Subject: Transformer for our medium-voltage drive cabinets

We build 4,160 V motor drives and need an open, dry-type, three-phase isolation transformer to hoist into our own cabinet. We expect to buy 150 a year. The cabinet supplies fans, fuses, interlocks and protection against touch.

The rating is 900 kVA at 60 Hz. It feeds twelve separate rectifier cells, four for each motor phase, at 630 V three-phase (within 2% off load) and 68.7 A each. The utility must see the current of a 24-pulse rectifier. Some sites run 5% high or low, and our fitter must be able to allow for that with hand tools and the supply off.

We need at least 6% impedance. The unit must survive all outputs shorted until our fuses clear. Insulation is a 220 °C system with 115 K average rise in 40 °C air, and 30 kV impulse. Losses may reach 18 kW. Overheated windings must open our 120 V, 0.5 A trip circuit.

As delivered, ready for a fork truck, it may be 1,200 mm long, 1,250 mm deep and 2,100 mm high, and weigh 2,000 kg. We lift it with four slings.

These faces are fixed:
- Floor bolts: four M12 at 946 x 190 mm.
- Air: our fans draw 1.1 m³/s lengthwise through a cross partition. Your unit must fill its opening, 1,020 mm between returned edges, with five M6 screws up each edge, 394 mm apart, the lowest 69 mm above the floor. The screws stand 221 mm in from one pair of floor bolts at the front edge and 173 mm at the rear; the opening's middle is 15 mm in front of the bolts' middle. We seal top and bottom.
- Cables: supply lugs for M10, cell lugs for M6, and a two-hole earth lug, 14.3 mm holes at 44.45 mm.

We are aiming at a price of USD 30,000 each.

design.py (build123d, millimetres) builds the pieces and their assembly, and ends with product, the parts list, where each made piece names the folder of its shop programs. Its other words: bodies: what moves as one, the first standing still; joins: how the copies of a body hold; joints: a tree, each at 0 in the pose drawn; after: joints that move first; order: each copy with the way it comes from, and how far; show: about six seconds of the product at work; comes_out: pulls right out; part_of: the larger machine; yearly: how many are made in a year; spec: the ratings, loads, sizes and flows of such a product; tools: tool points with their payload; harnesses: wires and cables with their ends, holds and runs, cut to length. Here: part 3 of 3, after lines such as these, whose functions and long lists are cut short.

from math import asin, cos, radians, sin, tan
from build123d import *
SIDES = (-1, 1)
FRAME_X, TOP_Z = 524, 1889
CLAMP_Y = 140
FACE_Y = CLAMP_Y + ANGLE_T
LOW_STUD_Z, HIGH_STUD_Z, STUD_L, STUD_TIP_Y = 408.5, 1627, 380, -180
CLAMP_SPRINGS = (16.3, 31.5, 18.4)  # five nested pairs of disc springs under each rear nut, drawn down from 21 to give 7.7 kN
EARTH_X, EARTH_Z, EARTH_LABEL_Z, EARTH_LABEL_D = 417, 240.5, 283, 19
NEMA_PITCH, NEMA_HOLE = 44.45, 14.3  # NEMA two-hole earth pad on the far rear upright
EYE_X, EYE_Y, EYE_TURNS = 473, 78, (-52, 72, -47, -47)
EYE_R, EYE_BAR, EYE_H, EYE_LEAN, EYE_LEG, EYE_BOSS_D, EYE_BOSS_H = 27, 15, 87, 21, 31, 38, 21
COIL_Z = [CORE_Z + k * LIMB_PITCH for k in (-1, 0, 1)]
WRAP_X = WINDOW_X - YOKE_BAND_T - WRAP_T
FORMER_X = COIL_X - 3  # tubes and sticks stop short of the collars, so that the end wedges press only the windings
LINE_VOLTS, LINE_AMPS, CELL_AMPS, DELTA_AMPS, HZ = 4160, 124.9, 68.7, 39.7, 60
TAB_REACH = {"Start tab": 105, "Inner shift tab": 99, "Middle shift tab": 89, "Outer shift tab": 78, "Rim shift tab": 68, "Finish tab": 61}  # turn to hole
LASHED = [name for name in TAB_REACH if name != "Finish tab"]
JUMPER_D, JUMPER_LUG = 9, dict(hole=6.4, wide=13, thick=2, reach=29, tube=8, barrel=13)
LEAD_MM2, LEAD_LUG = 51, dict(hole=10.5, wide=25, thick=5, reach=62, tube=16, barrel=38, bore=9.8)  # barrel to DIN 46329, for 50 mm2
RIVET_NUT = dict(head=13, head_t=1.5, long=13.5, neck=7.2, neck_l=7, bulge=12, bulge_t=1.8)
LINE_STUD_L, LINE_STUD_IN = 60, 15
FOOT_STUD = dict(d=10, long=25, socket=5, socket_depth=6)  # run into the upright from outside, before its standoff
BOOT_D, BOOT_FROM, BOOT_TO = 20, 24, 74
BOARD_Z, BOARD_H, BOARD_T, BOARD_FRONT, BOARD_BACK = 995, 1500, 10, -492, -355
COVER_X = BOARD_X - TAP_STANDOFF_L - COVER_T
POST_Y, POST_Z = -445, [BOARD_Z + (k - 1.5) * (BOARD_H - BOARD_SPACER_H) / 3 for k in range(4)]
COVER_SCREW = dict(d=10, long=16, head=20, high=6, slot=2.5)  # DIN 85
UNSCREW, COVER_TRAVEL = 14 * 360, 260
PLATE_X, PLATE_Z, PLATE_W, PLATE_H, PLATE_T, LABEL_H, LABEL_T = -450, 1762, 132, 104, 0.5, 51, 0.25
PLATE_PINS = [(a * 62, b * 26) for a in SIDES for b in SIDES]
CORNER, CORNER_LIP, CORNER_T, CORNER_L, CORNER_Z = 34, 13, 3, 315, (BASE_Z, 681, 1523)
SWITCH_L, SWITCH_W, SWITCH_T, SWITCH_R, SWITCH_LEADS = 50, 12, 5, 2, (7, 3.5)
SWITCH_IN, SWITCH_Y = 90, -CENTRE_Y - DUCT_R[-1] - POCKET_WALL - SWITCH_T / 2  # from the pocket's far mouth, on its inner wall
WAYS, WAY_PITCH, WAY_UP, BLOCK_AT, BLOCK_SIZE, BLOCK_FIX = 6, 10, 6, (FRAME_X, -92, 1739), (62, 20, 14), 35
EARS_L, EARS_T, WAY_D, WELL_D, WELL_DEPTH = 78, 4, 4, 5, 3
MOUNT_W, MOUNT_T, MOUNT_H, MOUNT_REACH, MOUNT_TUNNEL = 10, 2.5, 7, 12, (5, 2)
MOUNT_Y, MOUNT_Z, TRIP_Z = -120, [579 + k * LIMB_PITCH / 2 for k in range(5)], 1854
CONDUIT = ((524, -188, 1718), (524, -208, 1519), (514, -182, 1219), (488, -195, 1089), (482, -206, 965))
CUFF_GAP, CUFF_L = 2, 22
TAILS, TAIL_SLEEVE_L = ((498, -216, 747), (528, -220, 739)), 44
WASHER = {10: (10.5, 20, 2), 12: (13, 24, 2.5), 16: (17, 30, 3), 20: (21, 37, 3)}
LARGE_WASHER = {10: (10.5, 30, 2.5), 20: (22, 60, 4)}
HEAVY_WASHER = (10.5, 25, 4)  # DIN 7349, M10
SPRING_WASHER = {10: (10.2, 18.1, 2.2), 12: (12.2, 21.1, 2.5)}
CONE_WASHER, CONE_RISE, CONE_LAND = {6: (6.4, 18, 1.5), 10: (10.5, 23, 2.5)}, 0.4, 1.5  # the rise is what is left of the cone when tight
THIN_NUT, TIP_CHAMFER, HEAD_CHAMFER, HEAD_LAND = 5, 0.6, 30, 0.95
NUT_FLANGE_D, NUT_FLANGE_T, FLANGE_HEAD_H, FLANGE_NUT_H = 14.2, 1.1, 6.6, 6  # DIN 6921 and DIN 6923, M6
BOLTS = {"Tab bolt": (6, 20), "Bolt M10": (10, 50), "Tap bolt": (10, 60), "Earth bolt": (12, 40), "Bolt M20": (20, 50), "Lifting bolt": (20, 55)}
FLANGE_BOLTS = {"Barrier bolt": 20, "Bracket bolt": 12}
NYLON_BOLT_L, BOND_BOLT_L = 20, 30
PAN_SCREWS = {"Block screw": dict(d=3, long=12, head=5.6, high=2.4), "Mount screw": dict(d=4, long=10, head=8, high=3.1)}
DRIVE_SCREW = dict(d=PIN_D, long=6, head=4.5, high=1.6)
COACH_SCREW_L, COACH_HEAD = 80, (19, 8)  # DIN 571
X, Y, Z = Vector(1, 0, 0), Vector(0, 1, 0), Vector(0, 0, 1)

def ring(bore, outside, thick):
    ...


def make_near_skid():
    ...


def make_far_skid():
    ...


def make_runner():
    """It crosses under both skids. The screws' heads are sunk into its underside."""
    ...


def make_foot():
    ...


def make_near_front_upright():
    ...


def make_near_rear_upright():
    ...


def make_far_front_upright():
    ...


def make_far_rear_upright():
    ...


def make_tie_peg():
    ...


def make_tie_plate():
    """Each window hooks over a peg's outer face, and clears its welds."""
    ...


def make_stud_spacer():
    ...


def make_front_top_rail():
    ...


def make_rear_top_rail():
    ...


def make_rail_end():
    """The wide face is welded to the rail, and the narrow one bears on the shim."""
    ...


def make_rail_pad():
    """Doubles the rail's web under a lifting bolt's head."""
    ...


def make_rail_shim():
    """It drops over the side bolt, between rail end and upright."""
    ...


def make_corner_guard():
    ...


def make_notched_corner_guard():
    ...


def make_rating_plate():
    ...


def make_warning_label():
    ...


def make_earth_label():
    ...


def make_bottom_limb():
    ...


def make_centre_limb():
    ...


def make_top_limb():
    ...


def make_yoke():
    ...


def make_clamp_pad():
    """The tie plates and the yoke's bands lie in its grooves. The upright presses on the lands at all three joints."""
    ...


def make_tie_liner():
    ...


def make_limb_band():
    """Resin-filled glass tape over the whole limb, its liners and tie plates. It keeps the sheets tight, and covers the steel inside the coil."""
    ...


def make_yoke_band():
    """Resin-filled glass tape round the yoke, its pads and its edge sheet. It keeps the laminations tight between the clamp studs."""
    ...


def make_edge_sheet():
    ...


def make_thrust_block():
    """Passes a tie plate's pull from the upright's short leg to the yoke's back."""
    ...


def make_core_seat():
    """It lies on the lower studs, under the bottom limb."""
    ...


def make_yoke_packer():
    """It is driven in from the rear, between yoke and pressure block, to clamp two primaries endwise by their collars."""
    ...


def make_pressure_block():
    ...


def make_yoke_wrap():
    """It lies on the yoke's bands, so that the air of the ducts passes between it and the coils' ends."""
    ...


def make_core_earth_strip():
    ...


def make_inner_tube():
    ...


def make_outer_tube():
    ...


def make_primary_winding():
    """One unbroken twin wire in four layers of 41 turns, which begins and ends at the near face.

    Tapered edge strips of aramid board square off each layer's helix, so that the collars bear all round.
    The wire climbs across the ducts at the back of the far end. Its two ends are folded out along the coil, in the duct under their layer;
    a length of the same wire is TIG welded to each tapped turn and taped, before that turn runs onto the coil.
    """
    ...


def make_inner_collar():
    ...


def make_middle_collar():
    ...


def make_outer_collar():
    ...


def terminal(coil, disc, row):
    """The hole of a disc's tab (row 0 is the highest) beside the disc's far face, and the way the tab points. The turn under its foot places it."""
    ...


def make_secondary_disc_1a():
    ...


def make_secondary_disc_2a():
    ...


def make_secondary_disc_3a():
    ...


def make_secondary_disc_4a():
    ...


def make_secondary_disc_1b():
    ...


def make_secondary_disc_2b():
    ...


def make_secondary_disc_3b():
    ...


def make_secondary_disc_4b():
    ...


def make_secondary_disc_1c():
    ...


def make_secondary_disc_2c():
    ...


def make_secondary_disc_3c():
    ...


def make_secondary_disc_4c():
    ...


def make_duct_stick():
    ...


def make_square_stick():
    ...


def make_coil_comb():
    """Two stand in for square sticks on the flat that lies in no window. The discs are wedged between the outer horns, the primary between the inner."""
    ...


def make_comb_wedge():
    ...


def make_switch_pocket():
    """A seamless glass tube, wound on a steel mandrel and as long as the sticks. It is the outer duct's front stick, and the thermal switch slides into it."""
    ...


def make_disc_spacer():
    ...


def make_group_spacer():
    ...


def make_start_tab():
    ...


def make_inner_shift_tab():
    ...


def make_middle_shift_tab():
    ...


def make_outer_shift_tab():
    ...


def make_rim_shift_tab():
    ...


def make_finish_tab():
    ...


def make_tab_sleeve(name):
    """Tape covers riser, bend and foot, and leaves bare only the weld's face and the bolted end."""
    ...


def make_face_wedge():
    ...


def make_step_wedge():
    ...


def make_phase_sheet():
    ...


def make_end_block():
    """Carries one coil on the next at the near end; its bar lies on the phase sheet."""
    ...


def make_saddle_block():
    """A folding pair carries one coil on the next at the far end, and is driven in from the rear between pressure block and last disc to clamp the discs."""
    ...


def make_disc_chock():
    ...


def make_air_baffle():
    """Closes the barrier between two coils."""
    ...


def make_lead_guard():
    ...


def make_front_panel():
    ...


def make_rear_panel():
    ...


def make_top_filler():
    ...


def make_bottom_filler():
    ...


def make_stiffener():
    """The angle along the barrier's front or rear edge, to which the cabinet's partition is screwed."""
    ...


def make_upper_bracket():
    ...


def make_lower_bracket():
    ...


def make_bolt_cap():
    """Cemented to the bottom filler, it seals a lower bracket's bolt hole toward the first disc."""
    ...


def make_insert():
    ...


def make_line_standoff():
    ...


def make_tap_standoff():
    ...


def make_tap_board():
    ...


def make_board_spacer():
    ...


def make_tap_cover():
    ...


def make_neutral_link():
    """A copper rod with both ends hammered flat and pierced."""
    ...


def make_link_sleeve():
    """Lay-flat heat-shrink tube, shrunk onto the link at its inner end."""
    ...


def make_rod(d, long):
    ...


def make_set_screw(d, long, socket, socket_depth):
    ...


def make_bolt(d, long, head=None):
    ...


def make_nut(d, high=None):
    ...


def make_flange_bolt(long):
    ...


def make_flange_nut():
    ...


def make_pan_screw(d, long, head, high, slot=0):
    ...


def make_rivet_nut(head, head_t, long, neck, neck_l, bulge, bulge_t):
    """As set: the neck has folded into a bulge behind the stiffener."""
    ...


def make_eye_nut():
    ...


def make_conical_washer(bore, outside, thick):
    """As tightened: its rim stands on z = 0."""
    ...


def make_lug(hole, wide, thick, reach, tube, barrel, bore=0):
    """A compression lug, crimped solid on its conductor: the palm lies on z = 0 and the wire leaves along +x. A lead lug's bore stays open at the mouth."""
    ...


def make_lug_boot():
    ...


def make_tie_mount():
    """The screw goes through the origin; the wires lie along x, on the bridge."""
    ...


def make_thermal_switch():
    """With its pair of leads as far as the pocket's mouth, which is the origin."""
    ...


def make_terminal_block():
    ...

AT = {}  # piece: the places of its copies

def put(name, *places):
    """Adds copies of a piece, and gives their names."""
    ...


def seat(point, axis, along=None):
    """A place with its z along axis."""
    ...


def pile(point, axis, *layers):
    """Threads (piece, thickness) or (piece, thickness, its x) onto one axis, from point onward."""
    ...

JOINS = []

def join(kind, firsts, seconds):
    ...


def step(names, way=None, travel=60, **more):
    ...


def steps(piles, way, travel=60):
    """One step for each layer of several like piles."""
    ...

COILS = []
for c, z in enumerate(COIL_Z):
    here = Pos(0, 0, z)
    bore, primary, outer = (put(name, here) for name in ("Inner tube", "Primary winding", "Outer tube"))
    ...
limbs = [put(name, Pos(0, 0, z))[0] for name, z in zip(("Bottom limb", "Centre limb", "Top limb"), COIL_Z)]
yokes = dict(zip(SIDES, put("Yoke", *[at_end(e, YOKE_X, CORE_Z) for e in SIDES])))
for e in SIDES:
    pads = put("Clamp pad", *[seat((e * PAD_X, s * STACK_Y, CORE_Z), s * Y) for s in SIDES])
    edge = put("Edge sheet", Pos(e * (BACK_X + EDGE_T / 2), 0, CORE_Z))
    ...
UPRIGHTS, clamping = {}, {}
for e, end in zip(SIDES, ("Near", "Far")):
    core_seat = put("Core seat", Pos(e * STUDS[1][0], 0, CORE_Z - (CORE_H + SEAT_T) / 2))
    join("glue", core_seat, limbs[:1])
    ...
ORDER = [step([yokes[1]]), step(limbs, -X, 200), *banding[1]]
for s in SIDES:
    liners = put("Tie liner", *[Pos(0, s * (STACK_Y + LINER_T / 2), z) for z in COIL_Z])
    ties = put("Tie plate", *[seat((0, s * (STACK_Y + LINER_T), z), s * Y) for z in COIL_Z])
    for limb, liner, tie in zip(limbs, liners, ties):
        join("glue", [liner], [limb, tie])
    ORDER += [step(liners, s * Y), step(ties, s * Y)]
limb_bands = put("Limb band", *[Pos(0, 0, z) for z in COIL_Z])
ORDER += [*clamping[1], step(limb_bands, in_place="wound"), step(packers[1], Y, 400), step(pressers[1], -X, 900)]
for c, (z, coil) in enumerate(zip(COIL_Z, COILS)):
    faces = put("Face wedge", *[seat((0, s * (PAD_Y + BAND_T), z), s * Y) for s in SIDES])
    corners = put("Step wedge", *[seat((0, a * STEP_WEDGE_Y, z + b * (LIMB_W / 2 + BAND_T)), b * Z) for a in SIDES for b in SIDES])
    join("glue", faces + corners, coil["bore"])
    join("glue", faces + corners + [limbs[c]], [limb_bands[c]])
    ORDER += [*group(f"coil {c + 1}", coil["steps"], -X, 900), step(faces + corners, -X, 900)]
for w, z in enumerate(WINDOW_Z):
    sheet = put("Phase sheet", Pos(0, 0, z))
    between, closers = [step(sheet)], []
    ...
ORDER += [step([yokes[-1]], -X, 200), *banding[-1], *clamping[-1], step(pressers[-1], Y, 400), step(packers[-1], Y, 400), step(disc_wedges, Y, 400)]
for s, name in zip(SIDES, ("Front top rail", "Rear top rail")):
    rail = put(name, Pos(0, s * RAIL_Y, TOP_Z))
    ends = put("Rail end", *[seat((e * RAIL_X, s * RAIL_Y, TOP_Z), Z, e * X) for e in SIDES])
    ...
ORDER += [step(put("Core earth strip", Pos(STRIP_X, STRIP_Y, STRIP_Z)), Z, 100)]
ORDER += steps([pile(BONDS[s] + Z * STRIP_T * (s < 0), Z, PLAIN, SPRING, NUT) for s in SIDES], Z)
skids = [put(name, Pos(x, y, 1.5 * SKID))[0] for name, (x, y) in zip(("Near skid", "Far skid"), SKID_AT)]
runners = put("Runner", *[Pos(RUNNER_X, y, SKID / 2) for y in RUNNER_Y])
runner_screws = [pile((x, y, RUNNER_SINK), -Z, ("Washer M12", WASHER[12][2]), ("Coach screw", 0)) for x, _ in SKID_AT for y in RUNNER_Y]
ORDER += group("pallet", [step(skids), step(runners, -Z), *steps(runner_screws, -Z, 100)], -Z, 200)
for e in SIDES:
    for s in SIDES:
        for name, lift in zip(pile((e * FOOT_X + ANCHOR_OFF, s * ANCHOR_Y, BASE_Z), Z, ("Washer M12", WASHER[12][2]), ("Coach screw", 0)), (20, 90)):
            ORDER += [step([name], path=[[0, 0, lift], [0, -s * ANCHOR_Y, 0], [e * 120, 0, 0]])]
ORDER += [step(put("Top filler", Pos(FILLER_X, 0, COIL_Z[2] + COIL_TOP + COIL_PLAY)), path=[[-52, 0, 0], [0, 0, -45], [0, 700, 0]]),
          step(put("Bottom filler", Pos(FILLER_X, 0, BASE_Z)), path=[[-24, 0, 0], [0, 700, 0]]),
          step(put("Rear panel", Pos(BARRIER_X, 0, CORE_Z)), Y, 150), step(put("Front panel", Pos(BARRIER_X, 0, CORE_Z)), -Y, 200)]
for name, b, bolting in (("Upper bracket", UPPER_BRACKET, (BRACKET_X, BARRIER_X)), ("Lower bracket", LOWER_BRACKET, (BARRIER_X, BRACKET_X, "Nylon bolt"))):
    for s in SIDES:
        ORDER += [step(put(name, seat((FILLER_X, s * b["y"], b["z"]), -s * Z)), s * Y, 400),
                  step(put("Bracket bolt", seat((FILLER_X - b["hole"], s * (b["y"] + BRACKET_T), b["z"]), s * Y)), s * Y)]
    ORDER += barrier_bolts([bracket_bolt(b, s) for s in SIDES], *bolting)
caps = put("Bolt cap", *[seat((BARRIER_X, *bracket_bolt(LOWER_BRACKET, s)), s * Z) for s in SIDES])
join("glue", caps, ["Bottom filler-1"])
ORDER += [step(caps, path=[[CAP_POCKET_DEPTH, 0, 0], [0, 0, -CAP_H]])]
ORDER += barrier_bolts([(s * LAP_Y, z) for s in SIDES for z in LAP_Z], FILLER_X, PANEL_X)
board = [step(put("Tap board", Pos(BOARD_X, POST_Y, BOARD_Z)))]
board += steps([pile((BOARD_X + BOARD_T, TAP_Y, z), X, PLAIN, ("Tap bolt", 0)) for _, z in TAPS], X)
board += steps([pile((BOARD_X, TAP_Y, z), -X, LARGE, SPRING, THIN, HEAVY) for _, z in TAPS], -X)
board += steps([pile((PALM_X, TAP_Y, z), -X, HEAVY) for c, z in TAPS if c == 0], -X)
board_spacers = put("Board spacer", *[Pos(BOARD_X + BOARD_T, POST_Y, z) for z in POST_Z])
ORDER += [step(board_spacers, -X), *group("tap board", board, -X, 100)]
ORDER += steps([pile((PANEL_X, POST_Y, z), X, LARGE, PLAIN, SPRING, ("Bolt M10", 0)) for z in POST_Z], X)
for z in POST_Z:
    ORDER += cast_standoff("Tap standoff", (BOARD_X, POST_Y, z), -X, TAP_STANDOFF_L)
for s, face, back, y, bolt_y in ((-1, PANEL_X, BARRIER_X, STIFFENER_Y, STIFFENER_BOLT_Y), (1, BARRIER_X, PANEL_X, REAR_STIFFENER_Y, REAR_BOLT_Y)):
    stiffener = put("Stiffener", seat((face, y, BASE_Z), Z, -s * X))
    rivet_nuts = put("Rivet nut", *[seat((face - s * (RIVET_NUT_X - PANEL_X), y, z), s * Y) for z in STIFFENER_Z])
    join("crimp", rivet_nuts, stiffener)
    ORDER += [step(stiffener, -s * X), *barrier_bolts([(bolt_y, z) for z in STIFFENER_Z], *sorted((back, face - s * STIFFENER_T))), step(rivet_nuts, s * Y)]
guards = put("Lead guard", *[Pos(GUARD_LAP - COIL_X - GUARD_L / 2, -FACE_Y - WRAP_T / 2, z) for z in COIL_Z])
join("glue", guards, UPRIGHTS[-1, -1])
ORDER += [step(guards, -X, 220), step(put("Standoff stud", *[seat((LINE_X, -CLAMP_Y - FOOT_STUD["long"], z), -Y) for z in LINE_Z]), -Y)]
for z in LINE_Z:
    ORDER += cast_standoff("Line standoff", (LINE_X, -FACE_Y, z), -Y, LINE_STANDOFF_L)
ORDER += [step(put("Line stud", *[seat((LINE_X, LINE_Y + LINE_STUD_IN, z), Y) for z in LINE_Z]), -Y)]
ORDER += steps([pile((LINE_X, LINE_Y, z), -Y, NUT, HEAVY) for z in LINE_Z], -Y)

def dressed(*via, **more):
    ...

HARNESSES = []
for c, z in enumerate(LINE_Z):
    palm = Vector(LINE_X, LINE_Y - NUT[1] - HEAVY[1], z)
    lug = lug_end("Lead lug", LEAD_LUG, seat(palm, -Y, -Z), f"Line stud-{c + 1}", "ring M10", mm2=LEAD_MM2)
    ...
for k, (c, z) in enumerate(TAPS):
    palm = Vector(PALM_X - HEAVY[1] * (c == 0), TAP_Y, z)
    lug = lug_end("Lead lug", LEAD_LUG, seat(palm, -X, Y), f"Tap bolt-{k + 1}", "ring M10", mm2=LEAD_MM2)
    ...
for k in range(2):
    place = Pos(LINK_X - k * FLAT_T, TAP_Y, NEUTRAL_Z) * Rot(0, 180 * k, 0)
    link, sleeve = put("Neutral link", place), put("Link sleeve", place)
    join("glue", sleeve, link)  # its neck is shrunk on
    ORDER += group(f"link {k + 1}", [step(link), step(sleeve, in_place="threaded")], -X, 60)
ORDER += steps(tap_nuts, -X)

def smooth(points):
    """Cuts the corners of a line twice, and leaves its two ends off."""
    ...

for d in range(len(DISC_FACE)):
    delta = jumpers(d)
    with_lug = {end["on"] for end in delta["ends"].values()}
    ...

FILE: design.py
# Thermal switch wiring on the far upright. As far as the upright it is insulated twice: 5 kV leads in a silicone and glass sleeve.
corner_guards = put("Notched corner guard", Pos(FRAME_X, -FACE_Y, CORNER_Z[0])) + put("Corner guard", *[Pos(FRAME_X, -FACE_Y, z) for z in CORNER_Z[1:]])
join("glue", corner_guards, UPRIGHTS[1, -1])
ORDER += [step(corner_guards, -Y, 250), step(put("Terminal block", seat(BLOCK_AT, X)), X),
          step(put("Block screw", *[seat(Vector(BLOCK_AT) + Vector(EARS_T, s * BLOCK_FIX, 0), X) for s in SIDES]), X)]
mount_spots = [(Vector(FRAME_X, MOUNT_Y, z), Z) for z in MOUNT_Z] + [(Vector(FRAME_X, MOUNT_Y, TRIP_Z), -Y)]
mounts = put("Tie mount", *[seat(at, X, along) for at, along in mount_spots])
ORDER += [step(mounts, X), step(put("Mount screw", *[seat(at + X * MOUNT_T, X) for at, _ in mount_spots]), X)]
WIRE_X = FRAME_X + MOUNT_H + 4.5
*TIES, TRIP_TIE = [{"tie": name, "at": list(Vector(WIRE_X, at.Y, at.Z) + along * MOUNT_REACH), "along": list(along)}
                   for name, (at, along) in zip(mounts, mount_spots)]


def way_end(s, first, last, wires):
    """Wires that are spread evenly from one way of the terminal block to another, on its top (1) or bottom (-1)."""
    at = Vector(BLOCK_AT) + Vector(WAY_UP, (first + last - WAYS - 1) / 2 * WAY_PITCH, s * BLOCK_SIZE[1] / 2)
    return {"on": "Terminal block-1", "by": "ferrule", "at": list(at), "out": [0, 0, s], "row": [0, 1, 0],
            "pitch": WAY_PITCH * max(last - first, 1) / max(wires - 1, 1)}


# The pockets are plugged for the dip. Each switch is then pushed in on a bed of silicone adhesive, which also seals the mouth against the cooling air.
switch_ends, switch_runs = {}, []
for c, (z, coil) in enumerate(zip(COIL_Z, COILS)):
    start = Vector(FORMER_X, SWITCH_Y, z)
    switch = put("Thermal switch", Pos(start))
    join("glue", switch, coil["pocket"])
    ORDER += [step(switch, X, SWITCH_IN + SWITCH_L + 10)]
    switch_ends[f"switch {c + 1}"] = {"on": switch[0], "by": "lead", "at": list(start), "out": [1, 0, 0], "row": [0, 0, 1], "pitch": 3}
    switch_runs.append(dressed(f"switch {c + 1}", start + X * 17, (WRAP_X, -FACE_Y - 9, start.Z), (WIRE_X, -FACE_Y - 9, start.Z),
                               (WIRE_X, MOUNT_Y, start.Z + 16), f"tie {2 * c + 1}", cover="white sleeve"))
trunk = [f"tie {k + 1}" for k in range(len(TIES))]
HARNESSES.append({"name": "Thermal switches", "ends": {**switch_ends, "block": way_end(-1, 1, WAYS, WAYS)}, "holds": dict(zip(trunk, TIES)),
                  "runs": [*switch_runs, *[dressed(a, b) for a, b in zip(trunk, trunk[1:] + ["block"])]],
                  "wires": [[f"trip {c + k}", f"switch {c + 1}.{k}", f"block.{2 * c + k}", "AWG16 white silicone 5000 V", 0.5] for c in range(3) for k in (1, 2)]})
for k in (2, 4):
    a, b = way_end(1, k, k, 1), way_end(1, k + 1, k + 1, 1)
    HARNESSES.append({"name": f"Bridge {k // 2}", "ends": {"a": a, "b": b}, "runs": [dressed("a", Vector(a["at"]) + Z * 16, Vector(b["at"]) + Z * 16, "b")],
                      "wires": [[f"trip {k // 2 + 1}", "a.1", "b.1", "AWG16 white PTFE", 0.5]]})

# The trip lead hangs free until its cuff is put into the cabinet's control box
CUFF_AT = Vector(CONDUIT[-1]) - Z * CUFF_GAP
HARNESSES.append({
    "name": "Trip lead",
    "ends": {"block": way_end(1, 1, WAYS, 2),
             **{f"tail {k + 1}": {"by": "open", "at": list(Vector(at) - Z * TAIL_SLEEVE_L), "out": [0, 0, 1]} for k, at in enumerate(TAILS)}},
    "holds": {"corner": TRIP_TIE, **{name: {"at": list(at), "along": [0, 0, -1]} for name, at in (
        ("mouth", CONDUIT[0]), ("foot", CONDUIT[-1]), ("cuff", CUFF_AT), ("fork", CUFF_AT - Z * CUFF_L), ("cap 1", TAILS[0]), ("cap 2", TAILS[1]))}},
    "runs": [dressed("block", (FRAME_X + WAY_UP, BLOCK_AT[1], 1779), (WIRE_X, -110, 1804), (WIRE_X, -110, TRIP_Z), "corner"),
             dressed("corner", (WIRE_X, -162, TRIP_Z), (FRAME_X + 1, -186, 1759), "mouth", cover="white sleeve"),
             dressed("mouth", *smooth([Vector(p) for p in CONDUIT]), "foot", cover="conduit 7"),
             ["foot", CUFF_GAP, "cuff"], {"via": ["cuff", CUFF_L, "fork"], "cover": "conduit 17"},
             *[run for k in (1, 2) for run in (dressed("fork", f"cap {k}"), dressed(f"cap {k}", f"tail {k}", cover="shrink"))]],
    "wires": [[net, f"block.{k}", f"tail {k}.1", "AWG16 white silicone", 0.5] for k, net in ((1, "trip 1"), (2, "trip 4"))]})

# Earth stud, plates and the tap cover
ORDER += [step(put("Earth bolt", seat((EARTH_X, -CLAMP_Y, EARTH_Z), Y)), path=[[0, CLAMP_Y + 15, 0], [180, 0, 0]])]
ORDER += steps([pile((EARTH_X, -FACE_Y, EARTH_Z), -Y, ("Washer M12", WASHER[12][2]), ("Spring washer M12", SPRING_WASHER[12][2]), ("Nut M12", 0))], -Y)
plate = put("Rating plate", seat((PLATE_X, -FACE_Y, PLATE_Z), -Y))
label = put("Warning label", seat((PLATE_X, -FACE_Y, PLATE_Z + (PLATE_H + LABEL_H + 1) / 2), -Y))
pins = put("Drive screw", *[seat((PLATE_X + u, -FACE_Y - PLATE_T, PLATE_Z + v), -Y) for u, v in PLATE_PINS])
earth_label = put("Earth label", seat((EARTH_X, -FACE_Y, EARTH_LABEL_Z), -Y))
join("glue", label, UPRIGHTS[-1, -1])
join("glue", earth_label, UPRIGHTS[1, -1])
join("press", pins, UPRIGHTS[-1, -1])
cover = put("Tap cover", Pos(COVER_X, POST_Y, BOARD_Z))
cover_screws = put("Cover screw", *[seat((COVER_X, POST_Y, z), -X) for z in POST_Z])
ORDER += [step(plate + label + earth_label, -Y), step(pins, -Y), step(cover, -X), step(cover_screws, -X)]


def copies(name, piece):
    return [place * piece for place in AT[name]]


if __name__ == "__main__":
    assembly = Compound(children=[
        *copies("Near skid", make_near_skid()),  # Near skid
        *copies("Far skid", make_far_skid()),  # Far skid
        *copies("Runner", make_runner()),  # Runner
        *copies("Foot", make_foot()),  # Foot
        *copies("Near front upright", make_near_front_upright()),  # Near front upright
        *copies("Near rear upright", make_near_rear_upright()),  # Near rear upright
        *copies("Far front upright", make_far_front_upright()),  # Far front upright
        *copies("Far rear upright", make_far_rear_upright()),  # Far rear upright
        *copies("Tie peg", make_tie_peg()),  # Tie peg
        *copies("Tie plate", make_tie_plate()),  # Tie plate
        *copies("Stud spacer", make_stud_spacer()),  # Stud spacer
        *copies("Front top rail", make_front_top_rail()),  # Front top rail
        *copies("Rear top rail", make_rear_top_rail()),  # Rear top rail
        *copies("Rail end", make_rail_end()),  # Rail end
        *copies("Rail pad", make_rail_pad()),  # Rail pad
        *copies("Rail shim", make_rail_shim()),  # Rail shim
        *copies("Upper bracket", make_upper_bracket()),  # Upper bracket
        *copies("Lower bracket", make_lower_bracket()),  # Lower bracket
        *copies("Bottom limb", make_bottom_limb()),  # Bottom limb
        *copies("Centre limb", make_centre_limb()),  # Centre limb
        *copies("Top limb", make_top_limb()),  # Top limb
        *copies("Yoke", make_yoke()),  # Yoke
        *copies("Clamp pad", make_clamp_pad()),  # Clamp pad
        *copies("Tie liner", make_tie_liner()),  # Tie liner
        *copies("Limb band", make_limb_band()),  # Limb band
        *copies("Yoke band", make_yoke_band()),  # Yoke band
        *copies("Thrust block", make_thrust_block()),  # Thrust block
        *copies("Core seat", make_core_seat()),  # Core seat
        *copies("Yoke packer", make_yoke_packer()),  # Yoke packer
        *copies("Pressure block", make_pressure_block()),  # Pressure block
        *copies("Face wedge", make_face_wedge()),  # Face wedge
        *copies("Step wedge", make_step_wedge()),  # Step wedge
        *copies("Phase sheet", make_phase_sheet()),  # Phase sheet
        *copies("End block", make_end_block()),  # End block
        *copies("Saddle block", make_saddle_block()),  # Saddle block
        *copies("Disc chock", make_disc_chock()),  # Disc chock
        *copies("Air baffle", make_air_baffle()),  # Air baffle
        *copies("Edge sheet", make_edge_sheet()),  # Edge sheet
        *copies("Yoke wrap", make_yoke_wrap()),  # Yoke wrap
        *copies("Lead guard", make_lead_guard()),  # Lead guard
        *copies("Inner tube", make_inner_tube()),  # Inner tube
        *copies("Outer tube", make_outer_tube()),  # Outer tube
        *copies("Primary winding", make_primary_winding()),  # Primary winding
        *copies("Inner collar", make_inner_collar()),  # Inner collar
        *copies("Middle collar", make_middle_collar()),  # Middle collar
        *copies("Outer collar", make_outer_collar()),  # Outer collar
        *copies("Secondary disc 1A", make_secondary_disc_1a()),  # Secondary disc 1A
        *copies("Secondary disc 2A", make_secondary_disc_2a()),  # Secondary disc 2A
        *copies("Secondary disc 3A", make_secondary_disc_3a()),  # Secondary disc 3A
        *copies("Secondary disc 4A", make_secondary_disc_4a()),  # Secondary disc 4A
        *copies("Secondary disc 1B", make_secondary_disc_1b()),  # Secondary disc 1B
        *copies("Secondary disc 2B", make_secondary_disc_2b()),  # Secondary disc 2B
        *copies("Secondary disc 3B", make_secondary_disc_3b()),  # Secondary disc 3B
        *copies("Secondary disc 4B", make_secondary_disc_4b()),  # Secondary disc 4B
        *copies("Secondary disc 1C", make_secondary_disc_1c()),  # Secondary disc 1C
        *copies("Secondary disc 2C", make_secondary_disc_2c()),  # Secondary disc 2C
        *copies("Secondary disc 3C", make_secondary_disc_3c()),  # Secondary disc 3C
        *copies("Secondary disc 4C", make_secondary_disc_4c()),  # Secondary disc 4C
        *copies("Duct stick", make_duct_stick()),  # Duct stick
        *copies("Square stick", make_square_stick()),  # Square stick
        *copies("Coil comb", make_coil_comb()),  # Coil comb
        *copies("Comb wedge", make_comb_wedge()),  # Comb wedge
        *copies("Switch pocket", make_switch_pocket()),  # Switch pocket
        *copies("Disc spacer", make_disc_spacer()),  # Disc spacer
        *copies("Group spacer", make_group_spacer()),  # Group spacer
        *copies("Start tab", make_start_tab()),  # Start tab
        *copies("Inner shift tab", make_inner_shift_tab()),  # Inner shift tab
        *copies("Middle shift tab", make_middle_shift_tab()),  # Middle shift tab
        *copies("Outer shift tab", make_outer_shift_tab()),  # Outer shift tab
        *copies("Rim shift tab", make_rim_shift_tab()),  # Rim shift tab
        *copies("Finish tab", make_finish_tab()),  # Finish tab
        *copies("Front panel", make_front_panel()),  # Front panel
        *copies("Rear panel", make_rear_panel()),  # Rear panel
        *copies("Top filler", make_top_filler()),  # Top filler
        *copies("Bottom filler", make_bottom_filler()),  # Bottom filler
        *copies("Bolt cap", make_bolt_cap()),  # Bolt cap
        *copies("Tap board", make_tap_board()),  # Tap board
        *copies("Board spacer", make_board_spacer()),  # Board spacer
        *copies("Tap cover", make_tap_cover()),  # Tap cover
        *copies("Stiffener", make_stiffener()),  # Stiffener
        *copies("Line standoff", make_line_standoff()),  # Line standoff
        *copies("Tap standoff", make_tap_standoff()),  # Tap standoff
        *copies("Insert", make_insert()),  # Insert
        *copies("Neutral link", make_neutral_link()),  # Neutral link
        *copies("Core earth strip", make_core_earth_strip()),  # Core earth strip
        *copies("Corner guard", make_corner_guard()),  # Corner guard
        *copies("Notched corner guard", make_notched_corner_guard()),  # Notched corner guard
        *copies("Rating plate", make_rating_plate()),  # Rating plate
        *copies("Warning label", make_warning_label()),  # Warning label
        *copies("Earth label", make_earth_label()),  # Earth label
        *copies("Washer M10", ring(*WASHER[10])),  # Washer M10
        *copies("Washer M12", ring(*WASHER[12])),  # Washer M12
        *copies("Washer M16", ring(*WASHER[16])),  # Washer M16
        *copies("Washer M20", ring(*WASHER[20])),  # Washer M20
        *copies("Nut M10", make_nut(10)),  # Nut M10
        *copies("Nut M12", make_nut(12)),  # Nut M12
        *copies("Nut M16", make_nut(16)),  # Nut M16
        *copies("Nut M20", make_nut(20)),  # Nut M20
        *copies("Thin nut M10", make_nut(10, THIN_NUT)),  # Thin nut M10
        *copies("Tab bolt", make_bolt(*BOLTS["Tab bolt"])),  # Tab bolt
        *copies("Bolt M10", make_bolt(*BOLTS["Bolt M10"])),  # Bolt M10
        *copies("Tap bolt", make_bolt(*BOLTS["Tap bolt"])),  # Tap bolt
        *copies("Bonding bolt", make_bolt(10, BOND_BOLT_L)),  # Bonding bolt
        *copies("Earth bolt", make_bolt(*BOLTS["Earth bolt"])),  # Earth bolt
        *copies("Bolt M20", make_bolt(*BOLTS["Bolt M20"])),  # Bolt M20
        *copies("Lifting bolt", make_bolt(*BOLTS["Lifting bolt"])),  # Lifting bolt
        *copies("Clamp stud", make_rod(16, STUD_L)),  # Clamp stud
        *copies("Clamp spring", ring(*CLAMP_SPRINGS)),  # Clamp spring
        *copies("Line stud", make_rod(10, LINE_STUD_L)),  # Line stud
        *copies("Standoff stud", make_set_screw(**FOOT_STUD)),  # Standoff stud
        *copies("Block screw", make_pan_screw(**PAN_SCREWS["Block screw"])),  # Block screw
        *copies("Mount screw", make_pan_screw(**PAN_SCREWS["Mount screw"])),  # Mount screw
        *copies("Barrier bolt", make_flange_bolt(FLANGE_BOLTS["Barrier bolt"])),  # Barrier bolt
        *copies("Bracket bolt", make_flange_bolt(FLANGE_BOLTS["Bracket bolt"])),  # Bracket bolt
        *copies("Barrier nut", make_flange_nut()),  # Barrier nut
        *copies("Nylon bolt", make_bolt(6, NYLON_BOLT_L)),  # Nylon bolt
        *copies("Tab nut", make_flange_nut()),  # Tab nut
        *copies("Rivet nut", make_rivet_nut(**RIVET_NUT)),  # Rivet nut
        *copies("Conical washer", make_conical_washer(*CONE_WASHER[6])),  # Conical washer
        *copies("Conical washer M10", make_conical_washer(*CONE_WASHER[10])),  # Conical washer M10
        *copies("Heavy washer M10", ring(*HEAVY_WASHER)),  # Heavy washer M10
        *copies("Spring washer M10", ring(*SPRING_WASHER[10])),  # Spring washer M10
        *copies("Spring washer M12", ring(*SPRING_WASHER[12])),  # Spring washer M12
        *copies("Large washer M10", ring(*LARGE_WASHER[10])),  # Large washer M10
        *copies("Large washer M20", ring(*LARGE_WASHER[20])),  # Large washer M20

        *copies("Coach screw", make_bolt(12, COACH_SCREW_L, COACH_HEAD)),  # Coach screw
        *copies("Drive screw", make_pan_screw(**DRIVE_SCREW)),  # Drive screw
        *copies("Eye nut", make_eye_nut()),  # Eye nut
        *copies("Cover screw", make_pan_screw(**COVER_SCREW)),  # Cover screw
        *copies("Jumper lug", make_lug(**JUMPER_LUG)),  # Jumper lug
        *copies("Lead lug", make_lug(**LEAD_LUG)),  # Lead lug
        *copies("Lug boot", make_lug_boot()),  # Lug boot
        *copies("Link sleeve", make_link_sleeve()),  # Link sleeve
        *copies("Start tab sleeve", make_tab_sleeve("Start tab")),  # Start tab sleeve
        *copies("Inner shift tab sleeve", make_tab_sleeve("Inner shift tab")),  # Inner shift tab sleeve
        *copies("Middle shift tab sleeve", make_tab_sleeve("Middle shift tab")),  # Middle shift tab sleeve
        *copies("Outer shift tab sleeve", make_tab_sleeve("Outer shift tab")),  # Outer shift tab sleeve
        *copies("Rim shift tab sleeve", make_tab_sleeve("Rim shift tab")),  # Rim shift tab sleeve
        *copies("Finish tab sleeve", make_tab_sleeve("Finish tab")),  # Finish tab sleeve
        *copies("Thermal switch", make_thermal_switch()),  # Thermal switch
        *copies("Terminal block", make_terminal_block()),  # Terminal block
        *copies("Tie mount", make_tie_mount()),  # Tie mount
    ])

BLACK, RED, TAN, AMBER, CORE = "#35362f paint", "#b9434f plastic", "#bfa566 plastic", "#dca95e plastic", "#4a4a44 paint"
STEEL, STRIP, GPO, GRP = "mild steel S235", "grain-oriented electrical steel", "GPO-3 laminate", "pultruded GRP"
MADE = (
    (("Near skid", "Far skid", "Runner"), "pine", "pine"),
    (("Foot", "Near front upright", "Near rear upright", "Far front upright", "Far rear upright", "Tie peg", "Tie plate", "Stud spacer",
      "Front top rail", "Rear top rail", "Rail end", "Rail pad", "Upper bracket", "Lower bracket"), STEEL, BLACK),
    (("Rail shim",), STEEL, "zinc steel"),
    (("Bottom limb", "Centre limb", "Top limb", "Yoke"), STRIP, CORE),
    (("Tie liner", "Core seat", "Yoke packer", "Pressure block", "Face wedge", "Step wedge", "End block",
      "Saddle block", "Disc chock", "Air baffle", "Coil comb", "Comb wedge"), GPO, TAN),
    (("Phase sheet",), GPO, AMBER),
    (("Edge sheet", "Clamp pad", "Thrust block"), GPO, "#7d6c50 plastic"),
    (("Yoke wrap", "Lead guard"), "aramid paper", TAN),
    (("Inner tube", "Outer tube", "Switch pocket", "Limb band"), "insulation winding", TAN),
    (("Yoke band",), "insulation winding", "#b0602a plastic"),
    (("Inner collar", "Middle collar", "Outer collar"), "filament-wound GRP", TAN),
    (("Primary winding",), "aluminium winding", TAN),
    ([f"Secondary disc {k}{phase}" for phase in "ABC" for k in "1234"], "aluminium winding", AMBER),
    (("Duct stick", "Square stick"), GRP, TAN),
    (("Disc spacer", "Group spacer"), GRP, "#b9625a plastic"),
    (tuple(TAB_REACH), "aluminium 1350", "tin"),
    (("Front panel", "Rear panel", "Top filler", "Bottom filler", "Bolt cap", "Tap board", "Board spacer", "Tap cover"), GPO, RED),
    (("Stiffener",), GRP, RED),
    (("Line standoff", "Tap standoff"), "cast epoxy", "#d22a4d plastic"),
    (("Insert",), "brass C360", "brass"),
    (("Neutral link", "Core earth strip"), "copper ETP", "tin"),
    (("Corner guard", "Notched corner guard"), GRP, "#b3b497 plastic"),
    (("Rating plate",), "aluminium 5052-H32", "aluminium"),
    (("Warning label", "Earth label"), "polyester film", "#c4c4c4 plastic"),
)
PIECES = {name: {"folder": name.lower().replace(" ", "_"), "material": material, "finish": finish} for names, material, finish in MADE for name in names}


def unit(name, material, finish, grams, *thread):
    """A bought part that is modelled here; thread: male or not, d, pitch, from z, to z."""
    entry = {"bought": name, "material": material, "finish": finish, "grams": grams}
    if thread:
        male, d, pitch, z0, z1 = thread
        entry["threads"] = [{"male": male, "d": d, "pitch": pitch, "from": [0, 0, z0], "to": [0, 0, z1]}]
    return entry


ZINC, NYLON = "zinc steel", "#e8e2cc plastic"
BOUGHT = {
    **{f"Washer M{d}": {"bought": f"ISO7089 M{d}"} for d in WASHER},
    **{f"Nut M{d}": {"bought": f"ISO4032 M{d}"} for d in WASHER},
    "Thin nut M10": {"bought": "ISO4035 M10"},
    **{name: {"bought": f"ISO4017 M{d}x{long}"} for name, (d, long) in BOLTS.items()},
    "Clamp stud": {"bought": f"ROD M16x{STUD_L}"},
    "Line stud": {"bought": f"ROD M10x{LINE_STUD_L}"},
    "Standoff stud": {"bought": f"ISO4026 M10x{FOOT_STUD['long']}"},
    **{name: {"bought": f"ISO7045 M{size['d']}x{size['long']}"} for name, size in PAN_SCREWS.items()},
    **{name: unit(f"serrated hex flange bolt M6 x {long}, class 8.8, zinc plated, DIN 6921", "steel, class 8.8", ZINC, grams, True, 6, 1, -2, -long)
       for (name, long), grams in zip(FLANGE_BOLTS.items(), (8.9, 7.5))},
    **{name: unit(f"{kind} M6, class 8, zinc plated, DIN 6923", "steel, class 8", ZINC, 3.8, False, 6, 1, 0, FLANGE_NUT_H)
       for name, kind in (("Barrier nut", "serrated flange nut"), ("Tab nut", "flange nut"))},
    "Nylon bolt": unit(f"hex bolt M6 x {NYLON_BOLT_L}, glass-filled nylon", "PA6-GF30", NYLON, 1.1, True, 6, 1, -2, -NYLON_BOLT_L),
    "Bonding bolt": unit(f"weld bolt M10 x {BOND_BOLT_L}, hexagon head, class 4.8, unplated", STEEL, "steel", 28, True, 10, 1.5, -2, -BOND_BOLT_L),
    "Clamp spring": unit("disc spring stack 31.5 x 16.3, five nested pairs of DIN 2093 A, 21 free, 7740 N at 18.4", "spring steel 51CrV4", "blackened steel", 78),
    "Rivet nut": {**unit("blind rivet nut M6, flat head, sheet 3-5.5, steel", ZINC, ZINC, 4.7, False, 6, 1, -RIVET_NUT["neck_l"], -RIVET_NUT["long"]), "set": True},
    "Conical washer": unit("conical spring washer 6.4 x 18 x 1.5, 2.5 high when free", "spring steel", ZINC, 2.6),
    "Conical washer M10": unit("conical spring washer M10, DIN 6796, 10.5 x 23 x 2.5, 3.2 high when free, zinc flake", "spring steel", ZINC, 6.5),
    "Heavy washer M10": unit("heavy washer M10, DIN 7349, 10.5 x 25 x 4, zinc steel", "mild steel", ZINC, 12.7),
    "Spring washer M10": unit("spring lock washer M10, DIN 127 B, 10.2 x 18.1 x 2.2", ZINC, ZINC, 2.6),
    "Spring washer M12": unit("spring lock washer M12, DIN 127 B, 12.2 x 21.1 x 2.5", ZINC, ZINC, 3.8),
    "Large washer M10": unit("large or penny washer ISO7093 M10, 30 x 2.5, zinc steel", "mild steel", ZINC, 12),
    "Large washer M20": unit("large or penny washer ISO7093 M20, 60 x 4, zinc steel", "mild steel", ZINC, 77),
    "Coach screw": unit(f"coach screw DIN 571 12 x {COACH_SCREW_L}, zinc plated", ZINC, ZINC, 75, True, 12, -5, -12, -COACH_SCREW_L),
    "Drive screw": unit("round head drive pin ISO 8746 2.5 x 6, grooved", ZINC, ZINC, 0.3),
    "Eye nut": unit("forged pear eye nut M20, 2300 kg, galvanised", "steel C15E", ZINC, 430, False, 20, 2.5, 0, EYE_BOSS_H),
    "Cover screw": unit("slotted pan screw DIN 85 M10 x 16, glass-filled nylon", "PA6-GF30", NYLON, 3.6, True, 10, 1.5, 0, -COVER_SCREW["long"]),
    "Jumper lug": unit("long-barrel ring terminal 10 mm2, M6", "copper, tinned", "tin", 6),
    "Lead lug": unit("compression ring terminal for aluminium, 50 to 53.5 mm2, M10, barrel 16 x 9.8 with contact compound", "aluminium, tinned", "tin", 26),
    "Lug boot": unit(f"adhesive-lined heat-shrink sleeve 24/8, {BOOT_TO - BOOT_FROM} long", "rubber EPDM", "#34363a plastic", 7),
    "Link sleeve": unit("heat-shrink busbar sleeve 20/8, 5 kV, 450 long", "silicone", "white plastic", 35),
    **{f"{name} sleeve": unit("glass-backed polyimide adhesive tape", "polyimide film", "#9c5219 plastic", 8 if name in LASHED else 5.5) for name in TAB_REACH},
    "Thermal switch": unit("sealed bimetal winding protector 150 C, opens when hot, 250 V 2.5 A, with high-voltage leads", "PPS-GF40", "white plastic", 8),
    "Terminal block": unit("screw terminal block, 6 poles, 4 mm2, 450 V, 32 A", "bakelite", "#7a2630 plastic", 35),
    "Tie mount": unit("screw-on cable tie mount, M4, for ties to 4.8, heat-stabilised", "PA6", "white plastic", 1),
}
for name in ("Clamp stud", "Washer M16", "Nut M16", "Lifting bolt"):  # varnished with the core
    BOUGHT[name].update(material=ZINC, finish="#756a52 paint")
for name in ("Bolt M20", "Washer M20", "Nut M20"):  # varnished with the frame
    BOUGHT[name].update(material=ZINC, finish="#97956a paint")
SLING_PULL, CABLE_PULL, TAB_PUSH = 4905, 500, 50  # a quarter of 2,000 kg on each eye; a supply cable on its stud; a fitter's thumb on a tab
UNSCREWED = {f"cover screw {k + 1}": UNSCREW for k in range(len(POST_Z))}

product = {
    "name": "Open dry-type drive isolation transformer, 900 kVA, 4160 V",
    "yearly": 150,
    "pieces": {**PIECES, **BOUGHT},
    "bodies": {"frame": [], "cover": cover, **{name: [screw] for name, screw in zip(UNSCREWED, cover_screws)}},
    "joins": JOINS,
    # Once its screws are out, the cover is lifted away by hand and has no guide
    "joints": [*[{"name": name, "type": "screw", "on": "frame", "moves": name, "at": [COVER_X, POST_Y, z], "axis": [-1, 0, 0], "pitch": 1.5,
                  "range": [0, UNSCREW], "comes_out": True} for name, z in zip(UNSCREWED, POST_Z)],
               {"name": "tap cover", "type": "slide", "on": "frame", "moves": "cover", "at": [COVER_X, POST_Y, BOARD_Z], "axis": [0, -1, 0],
                "range": [0, COVER_TRAVEL], "comes_out": True, "after": UNSCREWED}],
    "harnesses": HARNESSES,
    "order": ORDER,
    "show": [{"move": UNSCREWED, "seconds": 1.5}, {"move": {"tap cover": COVER_TRAVEL}, "seconds": 1.5}, {"move": {"tap cover": 0}, "seconds": 1.5},
             {"move": dict.fromkeys(UNSCREWED, 0), "seconds": 1.5}],
    "part_of": "medium-voltage motor drive",
    "spec": {"volts": LINE_VOLTS, "amps": LINE_AMPS, "hz": HZ, "bil_kv": 30, "cooling": "AF",
             "ka": 1.8,  # what it withstands; at 7.4% impedance a fault on all secondaries draws 1.7 kA
             "watts_lost": 15800,  # at the rated current and temperature rise
             "ip": 0,  # IP00: the drive's cabinet gives the fans and the protection against touch
             "grams": 1862000,
             "loads": [*[{"on": f"Eye nut-{k + 1}", "newtons": SLING_PULL, "way": [0, 0, 1]} for k in range(len(EYE_TURNS))],
                       {"on": "Line stud-3", "newtons": CABLE_PULL, "way": [0, 0, -1]},
                       *[{"on": COILS[0]["tabs"][3, row], "newtons": TAB_PUSH, "way": [1, 0, 0], "at": list(terminal(0, 3, row)[0])} for row in (2, 0)]],
             "mates": [["Line stud-1", "stud M10"], ["Tab bolt-1", "stud M6"], ["Earth bolt-1", "stud M12"],
                       ["Far rear upright-1", "NEMA pad 2", [EARTH_X, FACE_Y, EARTH_Z + NEMA_PITCH / 2], [0, 1, 0]]],
             "swap": {"pull": [0, 0, 1], "grip": "Eye nut-1", "live": False, "tools": True}},
}
